**Background**

Homes with pets, hard floors and rugs need cleaning every day, and their owners don't want to vacuum first and mop afterwards. We sell a docking station that charges a robot, empties it and exchanges its water. We need the robot for it: a robot vacuum with a roller mop.

**Goals**

- Vacuum and wash in one pass. The washed strip is at least 260 mm wide, with at most 25 mm left dry beside a wall on either side.
- Press the mop on the floor with at least 12 N. Over rugs, carry it at least 9 mm above the floor.
- Sealed suction of 18 kPa at the fan, and room for 0.2 L of dust.
- Sweep right into a room corner on the robot's right.
- Long hair must not have to be cut off the brush.
- Drive at 0.25 m/s or more, cross sills of 20 mm, and run for 30 minutes at full power.
- The owner removes the dust bin, dirty-water tank, brush and mop roller without tools.

**Constraints**

- At most 360 mm wide, 385 mm long and 125 mm high, bristles apart; at most 5.5 kg.
- Withstand a rearward push of 100 N on the front and on the highest point.
- Station: 20 V on two contacts 56 mm apart, 44 mm above the floor, at the rear. Clean water enters on the centre line at 42 mm and dirty water leaves there at 20 mm. The dust port, 20 by 37 mm, is in the underside, 88 mm right of centre and 144 mm ahead of the rear.
- 200,000 a year, at a works cost of 130 euros or less.
- The maker moulds and assembles household appliances. Its moulds take at most two side slides, and assembly is by hand with screwdrivers.

The designer's answer:

**What the floor asks of 47 N**

1. *Weight budget.* I plan for 4.8 kg, or 47 N. The mop needs 12 N of that, the tyres need grip, and the caster and brushes carry the rest.

2. *Order along the floor.* Caster and side brushes come first, then suction brush, wheels and mop. The mop is behind the wheels, so in forward travel no tyre crosses the washed strip.

**Washing almost to the wall**

3. *The mop motor goes inside the roller.* The pile is 293 mm long and rounded by 2 mm at its ends, so 289 mm lies flat. Its flat end is 19 mm inside the widest point of the body. A 14 mm gear case at one end would make that 33 mm, against 25 allowed. A 28 mm planetary motor fits in a sealed sleeve within the 34 mm bore.

4. *Mop torque.* About 15 N × 0.6 × 22.5 mm = 0.20 N m is needed at the floor. The motor gives 0.35 N m at 180 rpm, and the rest serves the two scrapers.

5. *Pressing and lifting.* Two springs push the carriage down with 5 N each, and its weight adds about 5 N. Two eccentric cams raise it by 11 mm; 10.5 would leave just the 9 asked with the tail down, and nothing for play. At half lift they need (13 + 5) N × 5.5 mm = 0.10 N m; the lift motor gives 0.25.

**A corner that a rounded nose cannot enter**

6. *The right side brush swings out.* With the body against both walls, the room corner is 81 mm from the hub's home position, and the bristles reach 67 mm. Swung by 50°, the hub is 46 mm from the corner. A fixed hub there would stand outside the rounded nose all the time. The left brush is fixed.

7. *A spring swings it out, a crank draws it home.* The arm therefore yields to a knock from the front. At home the spring gives 7.8 N × 20.7 mm = 0.16 N m. Through the 11.8 mm crank that asks at most about 0.09 N m of a motor that gives 0.15.

**Hair needs a way off the brush**

8. *Two overhung brush halves.* A single brush held at both ends traps hair there. Two tapered halves, 72 mm long, have free tips 8 mm apart over the suction mouth. Each runs on a 4 mm hardened stub in two ball bearings. At the 0.15 N m jam limit the vane tip pulls 7.5 N, which at the free tip puts 7.5 × 84.6 / 8.6 = 74 N on the near bearing, against a static rating of about 200 N.

9. *The brush housing floats* by 8° up and 2° down about its motors' axis. A rolling rubber bellows joins it to the cradle, on which the bin seals.

**Grip without lifting the mop**

10. *Sprung trailing arms.* Each arm is also the gear case. Its spring pulls 12.6 N at 34.8 mm, which gives 12.6 × 34.8 / 52 = 8.4 N at the wheel. A stronger spring would take load off the mop. At a friction of 0.7, two tyres grip with 12 N; the wet mop drags with about 15 × 0.6 = 9 N. Whether the other 3 N pull caster and brushes is still to be worked out.

11. *Wheel drive.* That drag asks 4.5 N × 35 mm = 0.16 N m a wheel. The motor gives 5.5 mN m × 52 × 0.7 = 0.20 N m at 82 rpm, or 0.30 m/s. A bearing boss reaches into the hub, so the wheel's middle is 0.5 mm from a bearing's middle and hardly bends the 5 mm axle.

12. *Sills.* The nose ends 21 mm up in a 30° ramp, and the wheels drop by 26 mm to keep contact.

**Bin, battery and fan in one stack**

13. *The bin sits above the battery.* In line, the battery's well would add 43 mm: 346 + 43 = 389 mm, over the limit of 385. Stacked, they fit under a roof at 98 mm, and only the lidar rises to 111. The bin holds about 107 × 92 × 27 mm less its inlet, or 0.26 L.

14. *Eight cells.* 5.2 Ah / 9 A = 35 minutes. Four would give 17.

15. *Air* goes from brush to bin, filter and fan, then through a foam-lined muffler to nine vents in the left flank.

**Where the cost aim decides**

16. *Brushed motors with moulded gears* drive wheels, brushes and side brushes, instead of brushless ones. All six gear cases share one pinion, one pin and one can diameter.

17. *Bought complete:* lidar, fan, battery, pumps, gear motors, sensors, camera and compute module.

**Making**

- Chassis, cradle, top shell and bottom cover: flame-retardant PC-ABS, moulded, around pack and board. Plain ABS would cost less, but under the battery it would feed a fire in the pack. Most walls have 0.6° of draft.
- Bumper: moulded ABS.
- Wheel housings and cases: PA6 with 30% glass, for stiffness.
- Mop carriage, sleeve and brush housing: PBT with 30% glass, which takes up little water.
- Gears: moulded acetal and PA6. Pinions: hobbed brass.
- Tanks: moulded halves in PC or PP, welded.
- Mop tube: extruded ABS, so its diameter has no draft.
- Scrapers: roll-formed stainless strip. Yokes and crank plate: stamped.
- Axles and stubs: ground stainless bar.
- Openings in side walls, such as the vents and the drain port, need side slides, never more than two a mould.

**Assembly, leads and service**

- Build the gear cases and modules on the bench. Fit the caster and side brush drives from below.
- Lower the wheel and brush modules into half-saddles in the chassis; the wheel housings and cradle cap them.
- Fit the mop module from below, then the lift, clean tank, pumps, duct, fan and main board from above.
- Most leads run above the deck to keyed plugs on the board's edges. Arm, brush and mop leads have slack. The mop's lead enters at its hinge.
- Silicone hoses push onto barbed nipples. The clean tank's overflow ends above the mop.
- Add top shell, bumper, battery and bottom cover, then the side brushes and everything the owner removes.
- To change the roller, pinch two hooks, swing it down and slide it off. The motor stays.

**Against the brief**

- Washed strip: met, 289 mm. Dry edge: met, 19 mm on the left and, with the arm out, 19 + 4 = 23 mm on the right, against 25.
- Mop force: about 15 N estimated, less with an empty tank; to be tested.
- Mop lift: not shown yet, and to be tested. The stroke is 11 mm, but with the mop up the body settles on its wheel stops, which costs 1 mm at the mop, or 1.5 mm if the tail also sinks onto the tank's small rear roller. That leaves 9.5 to 10.0 mm before play, against 9. The fits allow 0.1 mm of play at the camshaft and 0.1 mm at the roller's hooks, so 9.5 - 0.2 = 9.3 mm is left. More than 0.5 mm of play in all would miss. Moulding tolerances and tyre squash must be added up; beyond 0.3 mm, the cams need more throw. The rear roller will touch carpet.
- Suction: met by the fan's 20 kPa rating. Dust: met, 0.26 L.
- Right corner: met with the arm out, 67 mm of reach for 46. The hub's stiff spokes touch the side wall about 4 mm before the body does, so the robot must keep that far off it, which makes the 46 mm about 48.
- Hair: to be tested. The two brush halves are not keyed, so an owner can swap them. This stays open: the hubs' lugs, and the slots for them in the brush cores, must differ left and right.
- Speed: 0.30 m/s by calculation, if the 3 N of grip to spare pull caster and brushes. Sills: the nose ramp rides up on 20 mm; the whole climb is to be tested.
- Running time: 35 minutes by calculation; to be tested on an aged pack. 30 minutes take 4.5 Ah, so below 87% of its capacity it misses and needs larger cells. The mop motor's heat in its sealed sleeve has yet to be calculated.
- Tool-free removal: met for all four, by magnets, catch, latches and hooks.
- Size: met, 346 mm long, 111 high and 327 wide, about 331 with the arm out. Mass: 4.8 kg estimated, to be weighed.
- 100 N pushes: to be tested. The lidar cap's three legs see about 33 N × 10.5 mm / 11.8 mm³ = 29 MPa, and ABS yields near 40.
- Station positions: met to 0.5 mm with the mop down: contacts 56 mm apart at 44, water at 42 and 19.8, dust port 20.5 × 36.5 at 87.8 and 144.3. With the mop up the tail sits about 2 mm lower; whether the station allows that is to be asked.
- Cost: not costed; a priced parts list must be set against the 130 euros before release. Brushed motors, shared gear parts and moulded gears serve it.
- Screwdriver assembly: missed in part. Welds and press fits need a welder and presses, which the maker hasn't confirmed; without them, a supplier must make those joints.
- Other trade-offs: changing a wheel module means opening the shell, and there is no separate stop button.

design.py (build123d, millimetres) builds the pieces and their assembly, and ends with product, the parts list, where each made piece names the folder of its shop programs. Its other words: bodies: what moves as one, the first standing still; joins: how the copies of a body hold; joints: a tree, each at 0 in the pose drawn; stops: copies that meet at the end of a range; couples: gears, screws, belts and cables; followers: pushed along until they touch; rolls: how it runs on the floor; springs: their two ends; cables: drawn only; order: each copy with the way it comes from, and how far; show: about six seconds of the product at work; along: threaded on before the wire is fixed; bends: pressed aside as the other moves; limbs: a latch, tab or flap that bends as part of its piece; yearly: how many are made in a year; spec: the ratings, loads, sizes and flows of such a product; drives: what moves each axis. Part 1 of 5:

FILE: design.py
"""Robot vacuum with a roller mop. It stands on its wheels; the front is -y, its own left is +x."""

import math

from build123d import *


# ---------------------------------------------------------------- mouldings and screws
WALL, THIN, SHELL_WALL, DRAFT = 2, 1.6, 3, 0.6
LEAN = math.tan(math.radians(DRAFT))
FILLET, ROOT, NOTCH_DRAFT = 0.9, 0.6, 3  # inside corners between walls, and at the foot of ribs and bosses; the sides of a notch, on which the mould shuts
BOSS, PILOT, CLEAR = 6.2, 2.3, 3.2  # for thread-forming screws 2.9
SMALL_BOSS, SMALL_PILOT, SMALL_CLEAR = 4.8, 1.75, 2.5  # for thread-forming screws 2.2
SWITCH_BOSS, SWITCH_PILOT, SWITCH_PIN, SWITCH_T = 4.4, 1.6, 1.9, 5.8  # a D2F switch has two holes of 2, 6.5 apart: one takes a pin, one a screw
SWITCH_THROW = 22  # of its lever; it trips between 9.7 and 7.3 from the holes
NIPPLE, NIPPLE_D, NIPPLE_BORE, BARB = 5, 3.2, 1.8, 0.2  # silicone hose 2.5 x 4 is stretched over them
BEARINGS = {"684": (4, 5.6, 6.4, 9, 4), "685": (5, 6.9, 7.7, 11, 5), "6803": (17, 19.9, 20.3, 26, 5)}  # bore, the rings' inner sizes, outside, width

# ---------------------------------------------------------------- the body's plan
FRONT, REAR, SIDE, HIP = -175, 171, 161, 163.5
NOSE_R, CORNER_R, TAIL_R, FLANK_R, FLANK_ANGLE = 430, 100, 330, 160, 12
HIP_FROM, HIP_AT = 8, 24
SHOULDER, BUMPER_END, NOSE_IN = -54, -62, 9.5
CORNER_X = SIDE - CORNER_R
CORNER_Y = FRONT + NOSE_R - math.sqrt((NOSE_R - CORNER_R) ** 2 - CORNER_X**2)

# ---------------------------------------------------------------- levels
UNDER, FLOOR, RIM, RIM_TOP = 10, 12.6, 17, 19
DECK_UNDER, DECK, ROOF, TOP, HEIGHT = 34, 36.5, 95.5, 98, 111
CEILING = ROOF - SHELL_WALL
WELL_FOOT = 21.5
PLATFORM_UNDER, PLATFORM = 51, 53.5

# ---------------------------------------------------------------- underside
RAMP_FRONT, RAMP_R, RAMP_CORNER, FLAT_HALF, COVER_END = -137, 392, 75, 147, 57
SILL_RISE, SILL_SLOPE, SILL_R = 21, 30, 520  # the nose rides up on a sill of 20
COVER_SCREWS = [(s * x, y) for x, y in ((48.5, -133.5), (111, -79.5), (152.3, -11.5), (128, 50.5)) for s in (-1, 1)]
COVER_SEAT = 16.5
CLIFFS = [(s * x, y, s * a) for x, y, a in ((59.5, -150.5, 9), (153, -38.5, 90), (143, 40.5, 90)) for s in (-1, 1)]
CARPET, CARPET_D, WEEP_HOLE = (-37.3, -140.5), 12.5, (97, 50)
OUTLET = (-98, -77.5, 8.5, 45)
BRUSH_BAY = (-95, 96, -72, -4)
DISH_FLOOR, DISH_R, DISH_FLAT_R = 14.5, 29, 17
CASTER_Y, CASTER_WELL, CASTER_TRAIL, CASTER_D, CASTER_W = -134, 49, 8, 28, 22.5

# ---------------------------------------------------------------- bumper
BUMP, BUMPER_FOOT, BUMPER_BELT, TRIM_UNDER, TRIM_IN = 4, 23.6, 32.6, ROOF + 0.2, 15.4
STRIP_Z, STRIP_T, STRIP_OUT, STRIP_IN, STRIP_SCREW_IN = 24.8, 1.8, 3.9, 10.4, 8
NOTCH_RISE, NOTCH_HALF, NOTCH_RAMP, STRIP_TOP = 16.4, 44, 6.5, STRIP_Z + STRIP_T
STRIP_FLAT = FRONT + STRIP_OUT + 0.4  # keeps the gate's stub off the bumper
STRIP_SCREWS = [-5.7, 5.7, -11, 36, -39, -86, 86]  # where the wall's normal stands at these angles from the front
GUIDE_PINS, GUIDE_D = [(-30, -156), (30, -156)], 4
TRIM_PEGS, PEG_D, PEG_L = [(-30, -160.3), (30, -160.3)], 3, 2.4
BUMP_SPRING_X, BUMP_SPRING_FRONT, BUMP_SPRING_REAR = 80, -155.5, -141
BUMP_SWITCH_ANGLE, BUMP_SWITCH_IN = 10.3, 13.9  # the stroke brings the levers to 7.1 from their holes
WINDOW_W, WINDOW_H, CAMERA_Z = 46, 16, 70

# ---------------------------------------------------------------- gear cases
CASE_T, CASE_SPLIT, CASE_FLOOR, CASE_WALL, GEAR_PIN, PIN_STOP = 14, 9, 1.6, 1.5, 2.5, 0.5
MOTOR_D, MOTOR_L, SHORT_MOTOR_L, MOTOR_HOLES, MOTOR_SHAFT, MOTOR_FLAT, SLEEVE_D = 24.4, 30.8, 18, 17, 2.3, 2, 27.8
FINE, COARSE, SHIFT, BACKLASH = 0.5, 0.8, 0.3, 0.06
PINION_Z, FIRST_Z, FIRST_SMALL_Z = 12, 44, 12
SECOND_Z, SECOND_SMALL_Z, AXLE_GEAR_Z = 60, 13, 37
BRUSH_GEAR_Z, BRUSH_SMALL_Z, STUB_GEAR_Z = 56, 21, 32
FIRST_GATE_R, STUB_GATE_R = 4.5, 10.6
FIRST_C = FINE * (PINION_Z + FIRST_Z) / 2
WHEEL_SECOND = COARSE * (SECOND_SMALL_Z + AXLE_GEAR_Z) / 2
WHEEL_FIRST = WHEEL_SECOND + FINE * (FIRST_SMALL_Z + SECOND_Z) / 2
WHEEL_ARM = WHEEL_FIRST + FIRST_C
BRUSH_MIDDLE = COARSE * (BRUSH_SMALL_Z + STUB_GEAR_Z) / 2
BRUSH_ARM = BRUSH_MIDDLE + FINE * (PINION_Z + BRUSH_GEAR_Z) / 2
SIDE_ARM = 3 * FIRST_C

# ---------------------------------------------------------------- drive wheels
WHEEL_D, WHEEL_W, WHEEL_X, WHEEL_Y, TREAD_BLOCKS, TREAD_DEEP, RIM_D = 70, 21, 120.5, 2, 22, 2.5, 60
WHEEL_Z, CASE_X = WHEEL_D / 2, 132
WELL_IN, WELL_STEP, WELL_OUT, WELL_FRONT, WELL_NOTCH, WELL_REAR = 107.5, 133.5, 147.3, -66, 23, 42
WHEEL_TILT = math.degrees(math.asin((DECK - WHEEL_Z) / WHEEL_ARM))
PIVOT_Y = WHEEL_Y - WHEEL_ARM * math.cos(math.radians(WHEEL_TILT))
DROP, UP_STOP, TRUNNION = 30, 0.7, 8
LEVER_R, LEVER_LEAN, LEVER_W, LEVER_T = 36, 15, 7, 4
HOUSING_ROOF, HUMP_ROOF, SPRING_ANCHOR_Y = 57.4, 73, 21
HOUSING_SCREWS = [(126, -72.5), (118, 49), (153.8, 4), (101, -20)]

# ---------------------------------------------------------------- side brushes
RIGHT_HUB, LEFT_HUB, ARM_ANGLE, LEFT_CASE_ANGLE, SWING = (-131, -101), (123, -101), -42, 205, 50
SIDE_CASE_TOP, HUB_D, HUB_TOP, BRUSH_REACH, SPOKE_REACH, SPOKE_DROOP, SPOKE_Z = 33.6, 22, 15.8, 68, 26, 12, 11.15
SPINDLE_AF, SPINDLE_END, CAP_D = 6, 23, 9.5
CRANK_OFF, CRANK_ANGLE, CRANK_PLATE_Z, ARM_MOTOR_L = 28, 125, 54, 27.5
CRANK_POSTS = [(-133, -98), (-109, -88)]
CRANK_STOP_R, CRANK_STOP_ANGLE, CRANK_STOP_D = 10, 154, 5
ARM_HOOK_R, ARM_HOOK_ANGLE, ARM_ANCHOR, ARM_ANCHOR_D = 21, -55, (-43, -101), 3.6

# ---------------------------------------------------------------- main brush
BRUSH_X, BRUSH_Y, BRUSH_Z, BRUSH_D, BRUSH_GAP, BRUSH_L, TWIST = 1.5, -43, 20, 40, 8, 72, 64
VANE_START = 45 - TWIST / 2  # the gaps between the vanes open along x and y
MOUTH = (-70, 78, -60, -30)
GUARD = (-93.5, 94.5, -68, -8)
GUARD_Z, GUARD_T, FLANGE_Z, TUNNEL_R, HOUSING_HALF, FLOAT, SINK = 2.7, 1.6, 13, 21.5, 78.4, 8, 2
BRUSH_TILT = math.degrees(math.asin((DECK - BRUSH_Z) / BRUSH_ARM))
FLOAT_Y = BRUSH_Y - BRUSH_ARM * math.cos(math.radians(BRUSH_TILT))
THROAT, THROAT_TOP = (-12.5, 15.5, -37, -23), 46.3
LATCH_IN, LATCH_OUT, LATCH_NUB, LATCH_STEM, LATCH_Y, LATCH_TRAVEL = 37.5, 62, 47, 56, -14.5, 2.8
TONGUE_X = 72
GUARD_PADS, PAD_SIZE, PAD_Z = [(-56, -23), (1, -23), (56, -23)], (8, 5, 1), 2.8

# ---------------------------------------------------------------- mop
MOP_Y, MOP_D, MOP_L, LIFT = 84, 45, 293, 11
MOP_Z, TUBE_OD, TUBE_ID = MOP_D / 2, 37, 34
CARRIAGE_HALF, CARRIAGE_W, CARRIAGE_ROOF, CARRIAGE_TOP, END_PLATE_X = 153.8, 50, 48, 49.8, 151.5
SKID_FACE = MOP_Y - CARRIAGE_W / 2 - 1.2
TUNNEL_HALF, TUNNEL_W, TUNNEL_ROOF, TUNNEL_TOP = 155.2, 53, 63, 65
CAM_X, CAM_Z, CAM_D, POST_OFF, MOP_SPRING_X, TOWER_ROOF = 62, 73, 17.5, 19.5, 128, 82
YOKE_Z, YOKE_T, LIFT_MOTOR_X, LIFT_MOTOR_L, SADDLE_X = CAM_Z + CAM_D / 2 - LIFT / 2, 2, 73, 41, 53
SCRAPER_Z, SCRAPER_OFF, SCRAPER_SCREWS, NOZZLE_Y = 43, 19.5, (-110, 0, 110), 76

# ---------------------------------------------------------------- tanks
TANK_HALF, TANK_FRONT, TANK_TOP, TANK_LID_Z, GUTTER_REAR, RISER_X = 151.4, 106.8, 33.6, 27.7, 113.5, 42
TANK_STEP_Y, TANK_STEP_HALF, ROLLER_Y, ROLLER_Z, ROLLER_D = 134, 112, 133, 6, 8
PLUG, FLOAT_AT, AIR_PORT, RAIL_X, RAIL_Y = (-59, 59, 126, 158), (27.5, 143), (-53, 143), 97, (120, 140)
CLEAN_TANK, CLEAN_SEAM, CLEAN_TOP, CLEAN_POSTS = (-34, 70, 114, 152), 60, 71, [(-40.5, 120), (76.5, 120)]
AIR_PUMP, WATER_PUMP, CONTACT_X, CONTACT_Z = (-70, 130), (84, 141), 28, 50
AIR_CAN, WATER_CAN, PUMP_SEAT = 25, 18, 12
GAUGE_X, GAUGE_Y, GAUGE_Z, GAUGE_T = CLEAN_TANK[1] + 1.1, 129, (39, 57), 1.2
PLUG_MOUTH, DRAIN_Z, DRAIN_D = (-39, *PLUG[1:]), 19.8, 9
MEMBRANE_AT, MEMBRANE_D, MEMBRANE_Z, DRIP_PORTS = (-56.5, 143), 16, TANK_LID_Z - 1.2, [(-56, 94), (-16, 98)]
GRIP_X, GRIP_FRONT, GRIP_ROOF = (45, 69), 154.2, DECK + 10
SKID_X, SKID_Z, SKID_SLOPE = (8.1, 9.6), 2.6, 28

# ---------------------------------------------------------------- bin, fan, electrics, top
BIN, BIN_Z, BIN_TOP, FILTER_Y = (-102, 22, -46, 50), 57, 87, (-14, 44)
BIN_SNAP_X, BIN_SNAP_W, BIN_HOOK_W, BIN_RIM, BIN_KEY, CHIMNEY_TOP = -40, 10, 20, BIN_TOP - 0.7, (-90, -34), 67
BIN_RIB_X, BIN_RIB_Y, BIN_RIB_LEAD = BIN[0] + 0.3, (BIN[2] + 6, BIN[3] - 6), 15
FINGER_W, FINGER_HIGH = 30, 12
HOOD_FACE, HOOD_BACK, HOOD_HIGH, SILL_TOP = BIN[1] + 1.8, 36.5, 90, 61
FAN_AT, FAN_Z, FAN_POSTS, HOOD_TOP = (73, 14), 64.8, [(95, -15), (51, -15), (51, 43)], 63.8
HOOD_SCREWS = [(73, -13), (100.5, 30)]
MUFFLER, MUFFLER_TOP, MUFFLER_BAY, MUFFLER_POSTS = (84.6, 157.6, 55.7, 75), FAN_Z + 18, (106, 28), [(154, 22.5), (139, 80.5)]
VENTS, VENT_PITCH, VENT_SIZE, LINING_T, MOUTH_SKEW = 9, 4.6, (3, 14.6), 3, 0.7
BATTERY, BATTERY_LEAD, LEAD_CHUTE = (-62, 75, 9.5, 47.5), (61, -24), (73, 91, 12, 34)
CRADLE_WELLS = [(-56, -99.5), (56, -99.5), (-69.5, 46), (87, 46)]
BOARD_Z, BOARD_T, BOARD_FRONT_POSTS, BOARD_REAR_POSTS = 58, 1.6, [(-68, -136), (68, -136)], [(-70, -59), (70, -59)]
BOARD_HALF, BOARD_FRONT, BOARD_REAR, BOARD_CORNER, BOARD_RESTS = 94, -151, -53, 24, [(-80, -92), (80, -92), (-24, -66), (24, -66)]
LIDAR_Y, LIDAR_Z, LIDAR_HEAD, LIDAR_CAP = -98, 76, 52, 72
LIDAR_SCREWS = [(x, LIDAR_Y + y) for x in (-40, 40) for y in (-24, 24)]
BUTTON_X, BUTTON_Y, BUTTON_ARM, KEY_HIGH, KEY_GAP, SPEAKER = 11, -146, 32, 13, 0.4, (114, -110)
BUTTONS = [(-BUTTON_X, BUTTON_Y), (BUTTON_X, BUTTON_Y)]
MODULE_AT, MODULE_W, SINK_W, SINK_L, SINK_BASE, SINK_SCREW_X = (0, -104), 40, 70, 56, 7, 31.5
SHELL_POSTS, SHELL_POST_TOP = [(s * x, y) for x, y in ((137, -81), (113, 124)) for s in (-1, 1)], 80
MAGNETS = [(-146, -8), (146, -8), (-114, 27), (33, -32)]  # the last two hold the bin down; the lid lifts with 9 N at its rear
LID_PEG, SOCKET_CLOSE, SOCKET_WIDE, SHELL_GATE, LID_SEAM = 9, 9.4, 10.8, (0, 62), 0.6
WALL_SENSOR_Y, CAMERA_PINS, ANTENNA_X, ANTENNA_Z = -14, [(-9, -158), (9, -158)], -75, 86


# ================================================================ sketches and features
def polar(r, angle, centre=(0, 0)):
    return centre[0] + r * math.cos(math.radians(angle)), centre[1] + r * math.sin(math.radians(angle))


def polygon(points, r=0):
    turn = sum(a[0] * b[1] - a[1] * b[0] for a, b in zip(points, [*points[1:], points[0]]))
    face = Face(Wire.make_polygon(points if turn > 0 else points[::-1]))
    return face.fillet_2d(r, face.vertices()) if r else face


def rect(x0, x1, y0, y1, r=0, grow=0):
    (x0, x1), (y0, y1) = sorted((x0, x1)), sorted((y0, y1))
    return polygon([(x0 - grow, y0 - grow), (x1 + grow, y0 - grow), (x1 + grow, y1 + grow), (x0 - grow, y1 + grow)], r and r + grow)


def tile(x, y, w, h, r=0, angle=0):
    return Location((x, y), angle) * rect(-w / 2, w / 2, -h / 2, h / 2, r)


def disc(x, y, d):
    return Face(Wire.make_circle(d / 2, Plane((x, y, 0))))


def discs(spots, d):
    return [disc(x, y, d) for x, y in spots]


def link(a, b, w):
    """A slot of width w between two centres."""
    way = math.degrees(math.atan2(b[1] - a[1], b[0] - a[0]))
    ends = [[polar(w / 2, way + turn + k, c) for k in (-90, 0, 90)] for c, turn in ((b, 0), (a, 180))]
    return Face(Wire([Edge.make_three_point_arc(*ends[0]), Edge.make_line(ends[0][2], ends[1][0]), Edge.make_three_point_arc(*ends[1]), Edge.make_line(ends[1][2], ends[0][0])]))


def arc_slot(centre, r, start, sweep, w):
    arc = lambda c, radius, *angles: Edge.make_three_point_arc(*(polar(radius, a, c) for a in angles))
    end, middle = start + sweep, start + sweep / 2
    return Face(Wire([arc(centre, r + w / 2, start, middle, end), arc(polar(r, end, centre), w / 2, end, end + 90, end + 180), arc(centre, r - w / 2, end, middle, start), arc(polar(r, start, centre), w / 2, start + 180, start + 270, start)]))


def hexagon(across):
    return polygon([polar(across / math.sqrt(3), 60 * k) for k in range(6)])


def d_hole(d, flat):
    """A round with a flat toward +y; flat is the size over it."""
    return disc(0, 0, d).cut(rect(-d, d, flat - d / 2, d)).face()


def merged(*faces):
    return faces[0].fuse(*faces[1:]).clean().face()


def prisms(faces, z0, z1, draft=DRAFT):
    """The sketches extruded from level z0 to z1; they narrow toward z1."""
    solids = [extrude(f, abs(z1 - z0), dir=(0, 0, 1), taper=draft, mode=Mode.PRIVATE).solid() for f in (faces if isinstance(faces, list) else [faces])]
    return [Pos(0, 0, z0) * (s if z1 > z0 else s.mirror(Plane.XY)) for s in solids]


def prism(face, z0, z1, draft=DRAFT):
    return prisms(face, z0, z1, draft)[0]


def pad(faces, z0, z1, draft=DRAFT):
    add(prisms(faces, z0, z1, draft))


def pocket(faces, z0, z1, draft=DRAFT):
    add(prisms(faces, z0, z1, draft), mode=Mode.SUBTRACT)


def plate(faces, z0, z1):
    pad(faces, z0, z1, 0)


def pierce(faces, z0, z1):
    pocket(faces, z0, z1, 0)


def edges_at(shape, z):
    return shape.edges().filter_by(lambda e: all(abs((e @ t).Z - z) < 0.001 for t in (0, 0.5, 1)))


def rounded(solid, z, r=FILLET):
    """The solid with its edges at level z rounded."""
    return solid.solid().fillet(r, edges_at(solid.solid(), z))


def rooted(solid, z, r=ROOT):
    """The solid with a fillet round its foot, which stands on level z."""
    box = solid.bounding_box()
    ground = rect(box.min.X, box.max.X, box.min.Y, box.max.Y, 0, 3 * r)
    floor = prism(ground, z, z + math.copysign(1, z - box.center().Z), 0)
    whole = solid.fuse(floor).solid()
    face = whole.faces().filter_by(Plane.XY).filter_by_position(Axis.Z, z - 0.001, z + 0.001)[0]
    return whole.fillet(r, face.inner_wires().edges()).cut(floor)


def stand(faces, z0, z1, r=ROOT):
    """Pads with a fillet at their foot."""
    add([rooted(solid, z0, r) for solid in prisms(faces, z0, z1)])


def hollow(faces, z0, z1, r=FILLET):
    """Pockets with a fillet round their floor."""
    add([rounded(solid, z1, r) for solid in prisms(faces, z0, z1)], mode=Mode.SUBTRACT)


def fence(outer, inner, z0, z1):
    """A closed rib from its root at z0 to z1, drafted on both faces."""
    return prism(outer, z0, z1).cut(prism(inner, z1 + math.copysign(0.1, z1 - z0), z0 - math.copysign(0.1, z1 - z0)))


def screw_holes(spots, mouth, back):
    """Pilots 10 deep from level mouth; drafted cores meet them from level back."""
    end = mouth + math.copysign(10, back - mouth)
    pierce(discs(spots, PILOT), mouth, end)
    pocket(discs(spots, 3), back, end)


def ruled(*faces):
    return Solid.make_loft([f.outer_wire() for f in faces], ruled=True)


def level(face, z):
    return Pos(0, 0, z) * face


def along_x(face, x0, x1):
    """A sketch in (y, z) run from x0 to x1."""
    return Solid.extrude(Plane.YZ.offset(x0) * face, (x1 - x0, 0, 0))


def along_y(face, y0, y1):
    """A sketch in (x, z) run from y0 to y1."""
    return Solid.extrude(Plane.XZ.offset(-y0) * face, (0, y1 - y0, 0))


def spin(points, mode=Mode.ADD):
    """A profile of (radius, z) revolved about z."""
    revolve(Plane.XZ * polygon(points), Axis.Z, mode=mode)


def symmetric(nodes, front=None, rear=None):
    """A plan that is symmetric about x = 0, from its left half: (point, middle of the arc that leads there or None); front and rear: the y of the arcs across the middle."""
    flip = lambda p: p and (-p[0], p[1])
    ring = [(nodes[0][0], front and (0, front)), *nodes[1:], (flip(nodes[-1][0]), rear and (0, rear))]
    ring += [(flip(a[0]), flip(b[1])) for a, b in zip(nodes[-2::-1], nodes[:0:-1])]
    return Face(Wire([Edge.make_three_point_arc(a, m, b) if m else Edge.make_line(a, b) for (a, _), (b, m) in zip([ring[-1], *ring], ring)]))


def nose_nodes(front, side, big, small):
    turn = math.degrees(math.asin((side - small) / (big - small)))
    centre = polar(big - small, turn - 90, (0, front + big))
    return [(polar(small, turn - 90, centre), None), (polar(small, 0, centre), polar(small, (turn - 90) / 2, centre))]


def tail_nodes(inset, x):
    """The rear arcs, from where they meet the flank at x."""
    centre = polar(TAIL_R - FLANK_R, 90 - FLANK_ANGLE, (0, REAR - TAIL_R))
    r = FLANK_R - inset
    first = math.degrees(math.acos((x - centre[0]) / r))
    return [(polar(r, first, centre), None), (polar(r, 90 - FLANK_ANGLE, centre), polar(r, (first + 90 - FLANK_ANGLE) / 2, centre))]


def nose(inset, back):
    return symmetric([*nose_nodes(FRONT + inset, SIDE - inset, NOSE_R - inset, CORNER_R - inset), ((SIDE - inset, back), None)], FRONT + inset)


def plan(inset, step=NOSE_IN):
    """The body without its bumper."""
    fore = inset + step
    flank = [(SIDE - fore, SHOULDER + inset), (SIDE - inset, SHOULDER + inset), (SIDE - inset, HIP_FROM), (HIP - inset, HIP_AT)]
    nodes = [*nose_nodes(FRONT + fore, SIDE - fore, NOSE_R - fore, CORNER_R - fore), *((p, None) for p in flank), *tail_nodes(inset, SIDE - inset)]
    return symmetric(nodes, FRONT + fore, REAR - inset)


def on_nose(angle, inset):
    """The point inset from the bumper's face where its normal stands at angle from the front."""
    if abs(angle) < math.degrees(math.asin(CORNER_X / (NOSE_R - CORNER_R))):
        return polar(NOSE_R - inset, angle - 90, (0, FRONT + NOSE_R))
    return polar(CORNER_R - inset, angle - 90, (math.copysign(CORNER_X, angle), CORNER_Y))


def wheel_well(s, grow=0, front=WELL_FRONT, out=WELL_OUT, step=WELL_STEP):
    corners = [(WELL_IN - grow, front - grow), (out + grow, front - grow), (out + grow, WELL_NOTCH + grow), (step + grow, WELL_NOTCH + grow), (step + grow, WELL_REAR + grow), (WELL_IN - grow, WELL_REAR + grow)]
    return polygon([(s * x, y) for x, y in corners], 2.5)


def vee(apex, way, w):
    """The room of a pin of width w that is centred at the apex, and moves by the bumper's stroke along way (in y) and as far to each side."""
    r, (x, y) = w / 2, apex
    corners = [(x, y - way * r * math.sqrt(2)), *((x + s * (BUMP + r + r * math.sqrt(2)), y + way * (BUMP + r)) for s in (-1, 1))]
    return polygon(corners, r)


def nipple(spot, z0, z1):
    """A hose nipple with one barb."""
    r = NIPPLE_D / 2
    profile = [(0, z0), (r, z0), (r, z1 - 2.5), (r + BARB, z1 - 2.2), (r - BARB, z1), (0, z1)]
    return Pos(*spot) * Solid.revolve(Plane.XZ * polygon(profile), 360, Axis.Z)


def corner_notch(z, grow=0):
    """All below level z, and the arch over the swinging side brush."""
    half = NOTCH_HALF + grow
    arch = polygon([(-400, 0), (400, 0), (400, z), (half, z), (half - NOTCH_RAMP, z + NOTCH_RISE), (NOTCH_RAMP - half, z + NOTCH_RISE), (-half, z), (-400, z)])
    return Location((-CORNER_X, CORNER_Y), -45) * along_y(arch, -130, -60).fuse(along_y(rect(-400, 400, 0, z), -60, 300)).clean()


ARM_PIVOT = polar(SIDE_ARM, ARM_ANGLE, RIGHT_HUB)
LEFT_MOTOR = polar(SIDE_ARM, LEFT_CASE_ANGLE, LEFT_HUB)
SIDE_MOUNT = (1.5 * FIRST_C, 13)  # in the side brush case's own frame
STANDOFF_R = math.hypot(SIDE_ARM - SIDE_MOUNT[0], SIDE_MOUNT[1])
STANDOFF_ANGLE = ARM_ANGLE + 180 - math.degrees(math.atan2(SIDE_MOUNT[1], SIDE_ARM - SIDE_MOUNT[0]))
LEFT_MOUNTS = [polar(s * SIDE_MOUNT[1], LEFT_CASE_ANGLE + 90, polar(SIDE_MOUNT[0], LEFT_CASE_ANGLE, LEFT_HUB)) for s in (-1, 1)]
CRANK_AT = polar(CRANK_OFF, CRANK_ANGLE, ARM_PIVOT)
CRANK_R = CRANK_OFF * math.sin(math.radians(SWING / 2))
MOP_POSTS = [(s * CAM_X, MOP_Y + t * POST_OFF) for s in (-1, 1) for t in (-1, 1)]
STRAP_POSTS = [(LIFT_MOTOR_X + 7, MOP_Y + t * POST_OFF) for t in (-1, 1)]
CAP_LEGS = [polar(LIDAR_CAP / 2 - 4, a, (0, LIDAR_Y)) for a in (90, 210, 330)]
CONTACT_SCREWS = [(s * CONTACT_X, 161) for s in (-1, 1)]
BUMP_SWITCHES = [Location((*on_nose(s * BUMP_SWITCH_ANGLE, BUMP_SWITCH_IN), DECK), 180 + s * BUMP_SWITCH_ANGLE) * turn for s, turn in ((-1, Location()), (1, Location((0, 0, SWITCH_T), (0, 180, 0))))]


def switch_hole(place, way):
    """Way 1: the hole for its pin; -1: the one for its screw."""
    return tuple((place * Pos(3.25 * way, 0)).position)[:2]


# ================================================================ the skin
def cover_form(w, top=RIM_TOP):
    """The underside's shape, w further in."""
    side, back, floor = 0.9 * w, COVER_END - 0.9 * w, UNDER + (FLOOR - UNDER) * w / WALL
    flat = symmetric([*nose_nodes(RAMP_FRONT + w / 4, FLAT_HALF - side, RAMP_R, RAMP_CORNER), ((FLAT_HALF - side, 0), None)], RAMP_FRONT + w / 4)
    rim = nose(NOSE_IN + side, 0)
    form = ruled(level(flat, floor), level(rim, RIM + 0.9 * w), level(rim, top + w))
    wing = lambda xs, y, lean=0: symmetric([((x - side, v), None) for x, v in zip(xs, (y + side, HIP_FROM, HIP_AT, back - lean))])
    edge = wing((SIDE - 2.2, SIDE - 2.2, HIP - 2.2, HIP - 3.3), -23)
    form = form.fuse(ruled(level(wing((FLAT_HALF + 0.5,) * 4, -17, 0.15), floor), level(edge, RIM + 0.9 * w), level(edge, RIM_TOP + w)))
    dish = lambda face, z: level(face, z + w)
    low, high = DISH_R + w / 2 + 3, DISH_FLAT_R + w / 2
    cuts = [ruled(dish(disc(LEFT_HUB[0] - 2, LEFT_HUB[1] + 2, 2 * low), UNDER - 1), dish(disc(*LEFT_HUB, 2 * high), DISH_FLOOR))]
    lane = lambda r: link((RIGHT_HUB[0] + 2, RIGHT_HUB[1] + 1), (RIGHT_HUB[0] + 2, FRONT), 2 * r)
    cuts.append(ruled(dish(lane(low), UNDER - 1), dish(lane(high), DISH_FLOOR)))
    for (x, y, a), (wide, long, out) in zip(CLIFFS[:2] + CLIFFS[4:], [(13, 27, 0)] * 2 + [(14, 30, 0.3)] * 2):
        grow = 1.6 * w
        cuts.append(ruled(level(tile(x, y - 2 * bool(out), long + grow, wide + grow, 1, a), UNDER - 1), level(tile(x, y, 21 + grow, 8.5 + grow, 1, a), RIM + 0.5 + 0.75 * w)))
    return form.cut(*cuts).clean()


def sill_ramp(lift):
    """All below the steep ramp at the nose."""
    rise = lambda out: (SILL_R + out, SILL_RISE + lift + out * math.tan(math.radians(SILL_SLOPE)))
    return Pos(0, FRONT + NOSE_IN + SILL_R) * Solid.revolve(Plane.XZ * polygon([rise(-22), rise(2), (SILL_R + 2, 0), (SILL_R - 22, 0)]), 360, Axis.Z)


def make_bottom_cover():
    with BuildPart() as cover:
        add(cover_form(0))
        add(cover_form(WALL), mode=Mode.SUBTRACT)
        fillet(edges_at(cover.part, FLOOR).sort_by(Axis.Y)[-1], FILLET)
        plate([rect(s * (SIDE - NOSE_IN - 2.5), s * (SIDE - 2.2), SHOULDER + 2.2, -22) for s in (-1, 1)], RIM, RIM_TOP)  # ledges of the side cliff sensors
        skin = cover_form(WALL / 2)
        collars = prisms(discs(COVER_SCREWS, 10.2), UNDER, COVER_SEAT + THIN) + prisms([disc(0, CASTER_Y, CASTER_WELL + 3.4), disc(*CARPET, CARPET_D + 3)], UNDER, RIM_TOP)
        add([c & skin for c in collars[:-2]] + [(c & skin).fuse(c & prism(disc(0, CASTER_Y, 120), RIM + 1.2, RIM_TOP, 0)) for c in collars[-2:]])
        add(cover_form(0, SILL_RISE + 3) & sill_ramp(1.8))
        pad([tile(s * BUMP_SPRING_X, BUMP_SPRING_REAR - 2.6, 1.3, 4) for s in (-1, 1)], RIM - 2, STRIP_Z - 1.8)  # keep the bumper's springs in their seats
        add(sill_ramp(0), mode=Mode.SUBTRACT)
        pierce([tile(x, y, 19.4, 7.4, 0.8, a) for x, y, a in CLIFFS[:2]], RIM_TOP, STRIP_Z)
        pocket(discs(COVER_SCREWS, 7), UNDER - 1, COVER_SEAT)
        pierce(discs(COVER_SCREWS, CLEAR), UNDER, RIM_TOP)
        pocket([disc(0, CASTER_Y, CASTER_WELL), disc(*CARPET, CARPET_D)], UNDER - 1, STRIP_Z)
        pocket([tile(x, y, 17.5, 6.2, 1, a) for x, y, a in CLIFFS], UNDER, RIM_TOP + 1)
        pocket([wheel_well(s, 0, -41, 146.8, 135) for s in (-1, 1)], UNDER - 1, RIM_TOP + 1)
        fingers = [polygon([(s * 38, BRUSH_BAY[3] - 1), (s * 73, BRUSH_BAY[3] - 1), (s * 69, 1.5), (s * 42, 1.5)]) for s in (-1, 1)]
        pierce([merged(rect(*BRUSH_BAY, 2), *fingers), rect(*OUTLET, 3), link((-0.5, 50.5), (1.5, 50.5), 3.5), disc(*WEEP_HOLE, 3), disc(*LEFT_HUB, 25)], UNDER - 1, RIM_TOP + 1)
        pocket(rect(-200, RIGHT_HUB[0] + 14, -200, RIGHT_HUB[1] + 14, 14), UNDER - 1, RIM_TOP + 1)  # way of the swinging brush
        pierce([rect(-88, 88, -103, -73.5, 2), rect(-68, 101, 7, 47, 3)], UNDER, UNDER + 0.3)  # label fields
        plate([rect(s * 77, s * 88, BRUSH_BAY[3] + 0.3, 0) for s in (-1, 1)], UNDER + 1, FLANGE_Z)  # rests of the floating brush housing
    return cover.part


def vent_slots():
    y, z = (MUFFLER_BAY[1] + MUFFLER[3]) / 2, (TUNNEL_TOP + MUFFLER_TOP + THIN) / 2
    return [along_x(tile(y + VENT_PITCH * (k - VENTS // 2), z, *VENT_SIZE, 1), SIDE - 5, SIDE + 60) for k in range(VENTS)]


SHELL_LEAN = (ROOF - DECK) * LEAN


def top_openings():
    """For the lidar, the legs of its cap, the speaker and the buttons."""
    grille = [polar(3.8 * ring, 60 * k / max(ring, 1), SPEAKER) for ring in range(3) for k in range(max(6 * ring, 1))]
    return [disc(0, LIDAR_Y, LIDAR_HEAD + 4), *discs(grille, 2), *discs(CAP_LEGS, SMALL_CLEAR), *(link((x - 4, y), (x + 4, y), 8.6) for x, y in BUTTONS)]


def bin_hooks(grow):
    """The strip across the bin's lid that ends in its two hooks."""
    return rect(BIN_SNAP_X - BIN_HOOK_W / 2, BIN_SNAP_X + BIN_HOOK_W / 2, BIN[2] - 2.2, BIN[3] + 2.2, 0, grow)


def lid_sockets(wall):
    """For the lid's pegs: a close one locates the lid, a slot that points at it keeps the lid from turning, and two are wide."""
    slot, *wide, close = MAGNETS
    way = math.degrees(math.atan2(close[1] - slot[1], close[0] - slot[0]))
    ends = [polar(s * (SOCKET_WIDE - SOCKET_CLOSE) / 2, way, slot) for s in (-1, 1)]
    return [link(*ends, SOCKET_CLOSE + 2 * wall), *discs(wide, SOCKET_WIDE + 2 * wall), disc(*close, SOCKET_CLOSE + 2 * wall)]


def make_top_shell(cored=True):
    inside = lambda more: plan(SHELL_WALL + more, NOSE_IN + WALL - SHELL_WALL)
    with BuildPart() as shell:
        loft([level(plan(0), DECK), level(plan(SHELL_LEAN), ROOF)], ruled=True)
        fillet([shell.edges().sort_by_distance((s * (SIDE - NOSE_IN), SHOULDER, (DECK + ROOF) / 2))[0] for s in (-1, 1)], FILLET)
        room = ruled(level(inside(0), DECK), level(inside(SHELL_LEAN), CEILING))
        shoulders = [room.edges().sort_by_distance((s * SIDE, SHOULDER, (DECK + ROOF) / 2))[0] for s in (-1, 1)]
        add(room.fillet(SHELL_WALL / 2, edges_at(room, CEILING) + shoulders), mode=Mode.SUBTRACT)
        ribs = [tile(0, y, 2 * half, THIN) for y, half in ((54.5, SIDE), (110, SIDE - 5))] + [tile(x, 82, THIN, 56) for x in (-140, -100, -30, 30, 100)]
        pad(ribs, CEILING + 0.5, CEILING - 2.6)
        pierce([rect(*BIN, 4, 0.8), bin_hooks(0.8)], CEILING, ROOF)
        pad(tile(0, REAR - 5.8, FINGER_W + 4, 7.6), CEILING, ROOF - FINGER_HIGH - WALL)
        pocket(tile(0, REAR, FINGER_W, 15.2, 2), ROOF, ROOF - FINGER_HIGH)  # finger recess under the lid
        plate([vee(peg, 1, PEG_D + 3) for peg in TRIM_PEGS], CEILING - 1.4, CEILING)
        pierce([vee(peg, 1, PEG_D + 0.2) for peg in TRIM_PEGS], TRIM_UNDER - PEG_L - 0.3, ROOF)  # stop the bumper's upper edge, forward and back
        pad(lid_sockets(THIN), CEILING, ROOF - 4.6)
        pad(discs(MAGNETS, 9), ROOF - 4, ROOF - 7.4)
        pierce(lid_sockets(0), ROOF - 3, ROOF)
        pierce(discs(MAGNETS, 6.05), ROOF - 6, ROOF)
        stand(discs(SHELL_POSTS, BOSS), CEILING, SHELL_POST_TOP, FILLET)
        stand(discs(LIDAR_SCREWS, BOSS), CEILING, LIDAR_Z + 7, FILLET)
        pad(tile(0, CAMERA_PINS[0][1], THIN, 6), CEILING, CAMERA_Z + 6.3)  # keeps the camera on its pins
        add(fence(disc(*SPEAKER, 31.2), disc(*SPEAKER, 28.2), CEILING, CEILING - 2.6))
        plate([disc(s * (BUTTON_X + BUTTON_ARM), BUTTON_Y, 3) for s in (-1, 1)], CEILING - 2.8, CEILING)
        pierce(discs(SHELL_POSTS + LIDAR_SCREWS, PILOT), LIDAR_Z, ROOF - WALL)
        pierce(top_openings(), CEILING, ROOF)
        notches = [(tile(0, FRONT + 10, 29, 12), CAMERA_Z + 7), (tile(-SIDE, WALL_SENSOR_Y, 10, 21.8), DECK + 10.2), (tile(0, REAR, 12.5, 10), DECK + 11.2)]
        notches += [(tile(*on_nose(s * BUMP_SWITCH_ANGLE, 10), 16, 8, 0, s * BUMP_SWITCH_ANGLE), DECK + 8.6) for s in (-1, 1)]
        notches += [(tile(s * CONTACT_X, REAR - 2, 10.8, 10), CONTACT_Z + 1) for s in (-1, 1)]
        add([prism(face, z, DECK, -NOTCH_DRAFT) for face, z in notches], mode=Mode.SUBTRACT)
        pocket([tank_grip(s, THIN + 0.2) for s in (-1, 1)], DECK, GRIP_ROOF + THIN + 0.2, NOTCH_DRAFT)
        pocket(tunnel(2.1), DECK, TUNNEL_TOP + 0.3)
        add(corner_notch(DECK - 2, 8), mode=Mode.SUBTRACT)
        if cored:
            add(vent_slots(), mode=Mode.SUBTRACT)
    return shell.part


def make_top_panel():
    with BuildPart() as panel:
        extrude(level(nose(TRIM_IN + BUMP + 1, SHOULDER + SHELL_LEAN), ROOF), TOP - ROOF)
        chamfer(panel.edges().group_by(Axis.Z)[-1], 0.5)
        pierce(top_openings(), ROOF, TOP)
    return panel.part


def make_lid():
    flank = [(SIDE, SHOULDER + SHELL_LEAN + LID_SEAM), (SIDE, HIP_FROM), (HIP, HIP_AT)]
    outline = symmetric([*(((x - SHELL_LEAN, y), None) for x, y in flank), *tail_nodes(SHELL_LEAN, SIDE - SHELL_LEAN)], rear=REAR - SHELL_LEAN)
    with BuildPart() as lid:
        extrude(level(outline, ROOF), TOP - ROOF, dir=(0, 0, 1))
        fillet(lid.edges().group_by(Axis.Z)[-1].sort_by(Axis.Y)[1:], 1.8)
        plate(discs(MAGNETS, LID_PEG), ROOF - 3, ROOF)
        pierce(discs(MAGNETS, 6.05), ROOF - 3, ROOF)
        pocket(disc(*SHELL_GATE, 9), ROOF, ROOF + 0.6, 45)  # clears the stub of the shell's sprue
        pad([tile(BIN[0] + 7, 24, 1.4, 36), tile(BIN[1] - 10, -24, 1.4, 36)], ROOF, BIN_TOP + WALL)  # press the bin on its seals
    return lid.part


def make_lidar_cap():
    legs = [(x, y - LIDAR_Y) for x, y in CAP_LEGS]
    with BuildPart() as cap:
        pad(disc(0, 0, LIDAR_CAP), HEIGHT - 5, HEIGHT)
        fillet(cap.edges().group_by(Axis.Z)[-1], 3)
        pocket(disc(0, 0, LIDAR_CAP - 2 * WALL), HEIGHT - 5, HEIGHT - WALL, 20)
        pad(discs(legs, SMALL_BOSS + 0.4), HEIGHT - 1.5, TOP)
        pocket(discs(legs, SMALL_PILOT + 0.05), TOP, HEIGHT - 3)
    return cap.part


def make_button():
    """A key on a springy arm, whose eye is bonded on a pin of the shell."""
    with BuildPart() as button:
        plate([link((-4, 0), (4, 0), 11), rect(0, BUTTON_ARM, -1.6, 1.6)], CEILING - 1.3, CEILING - 0.2)
        pad(link((-4, 0), (4, 0), 8.1), CEILING - 0.2, TOP + 0.2)
        pocket(link((-4, 0), (4, 0), 5.4), CEILING - 1.3, TOP - 1.3)
        pad(tile(0, 0, 2.2, 6), TOP - 1, BOARD_Z + BOARD_T + KEY_HIGH + KEY_GAP)
        plate(disc(BUTTON_ARM, 0, 6.4), CEILING - 2.4, CEILING)
        pierce(disc(BUTTON_ARM, 0, 3.1), CEILING - 2.4, CEILING)
    return button.part


def camera_opening():
    return along_y(tile(0, CAMERA_Z, WINDOW_W, WINDOW_H, 6), FRONT - 60, FRONT + 3.4)


def bumper_form(inset_at):
    return ruled(*(level(nose(inset, BUMPER_END + more), z) for inset, z, more in inset_at))


def make_bumper(cored=True):
    lean = (TRIM_UNDER - BUMPER_BELT) * LEAN
    with BuildPart() as bumper:
        add(bumper_form([(2.4, BUMPER_FOOT, -0.2), (0.7, BUMPER_FOOT + 3.5, -0.12), (0, BUMPER_BELT, 0), (lean, TRIM_UNDER, -lean)]))
        add(bumper_form([(3.62, BUMPER_FOOT - 1, 5), (3.7, STRIP_TOP, 5), (2.9, BUMPER_BELT, 5), (2.9 - lean, TRIM_UNDER + 1, 5)]), mode=Mode.SUBTRACT)
        for angle in STRIP_SCREWS:
            z = STRIP_TOP + NOTCH_RISE * (-70 < angle < -20)
            spot = on_nose(angle, STRIP_SCREW_IN)
            pad(disc(*spot, SMALL_BOSS), z, z + 4.9)
            rib = tile(*on_nose(angle, 4.3), 1.4, 4.6, 0, angle)
            if z < BUMPER_BELT:
                pad(rib, z, z + 4.5)
            else:  # over the arch, the rib runs down to the edge, outside the strip
                add(prism(rib, z - 4, z + 4.5).cut(bumper_form([(3.4, z - 5, 5), (3.7, z, 5)])))
            pierce(disc(*spot, SMALL_PILOT), z, z + 7)
        add(corner_notch(BUMPER_FOOT - 0.2, -2), mode=Mode.SUBTRACT)
        if cored:
            add(camera_opening(), mode=Mode.SUBTRACT)
    return bumper.part


def make_bumper_trim():
    lean = (TRIM_UNDER - BUMPER_BELT) * LEAN
    with BuildPart() as trim:
        extrude(level(nose(lean, BUMPER_END - lean), TRIM_UNDER), TOP - TRIM_UNDER)
        fillet(trim.edges().group_by(Axis.Z)[-1].sort_by(Axis.Y)[:-1], 1.8)
        pierce(nose(TRIM_IN, 0), TRIM_UNDER, TOP)
        pad(discs(TRIM_PEGS, PEG_D), TRIM_UNDER, TRIM_UNDER - PEG_L)
        add(prism(nose(2.4, BUMPER_END - 3), TRIM_UNDER - 2.5, TRIM_UNDER, 0).cut(prism(nose(3.8, 0), TRIM_UNDER - 3, TRIM_UNDER, 0)))  # locating tongue
    return trim.part


def make_bumper_strip():
    high = NOTCH_RISE + STRIP_T + 1
    with BuildPart() as strip:
        add(bumper_form([(STRIP_OUT, STRIP_Z, -0.3), (STRIP_OUT + high * LEAN, STRIP_Z + high, -0.6)]))
        add(bumper_form([(STRIP_IN, STRIP_Z, 5), (STRIP_IN - high * LEAN, STRIP_Z + high, 5)]), mode=Mode.SUBTRACT)
        add(corner_notch(STRIP_TOP, 1.4), mode=Mode.INTERSECT)
        add(corner_notch(STRIP_Z), mode=Mode.SUBTRACT)
        ears = [vee(pin, -1, GUIDE_D + 5) for pin in GUIDE_PINS]
        seats = [rect(s * BUMP_SPRING_X - w, s * BUMP_SPRING_X + w, BUMP_SPRING_FRONT - 3, BUMP_SPRING_FRONT + more) for s in (-1, 1) for w, more in ((3.5, 0), (1.7, 4))]
        plate(ears + seats, STRIP_Z, STRIP_TOP)
        pierce([vee(pin, -1, GUIDE_D + 0.2) for pin in GUIDE_PINS], STRIP_Z, TOP)  # the springs centre the bumper in these
        pierce([polygon([(s * x, y) for x, y in ((140, -73.5), (150.5, -73.5), (SIDE - 7, -70), (SIDE - 7, 0), (140, 0))]) for s in (-1, 1)], STRIP_Z, TOP)  # its tails pass the wheel wells
        pocket(tile(*on_nose(-62.5, 12.6), 25, 8, 0, -62.5), STRIP_Z + high, STRIP_Z)  # passes the brush arm on its way in
        pierce(discs([on_nose(a, STRIP_SCREW_IN) for a in STRIP_SCREWS], SMALL_CLEAR), STRIP_Z, TOP)
        pierce(rect(-SIDE, SIDE, FRONT, STRIP_FLAT), STRIP_Z, STRIP_TOP)
    return strip.part


def make_camera_window():
    with BuildPart() as window:
        add(along_y(tile(0, CAMERA_Z, WINDOW_W - 0.1, WINDOW_H - 0.1, 6), FRONT, FRONT + 4))
        add(prism(nose(0.45, 0), CAMERA_Z - 10, CAMERA_Z + 10, 0).cut(prism(nose(2.45, 1), 0, TOP, 0)), mode=Mode.INTERSECT)
    return window.part


# ================================================================ chassis and cradle
def tunnel(grow):
    return rect(-TUNNEL_HALF, TUNNEL_HALF, MOP_Y - TUNNEL_W / 2, MOP_Y + TUNNEL_W / 2, 6.5, grow)


FLOAT_SADDLES = [BRUSH_X + s * (HOUSING_HALF + CASE_T + 0.5) for s in (-1, 1)]


def tank_grip(s, grow):
    """A hollow over the dirty tank's rear rim, for a finger to draw it out."""
    return rect(s * GRIP_X[0], s * GRIP_X[1], GRIP_FRONT, REAR + 10, 2, grow)
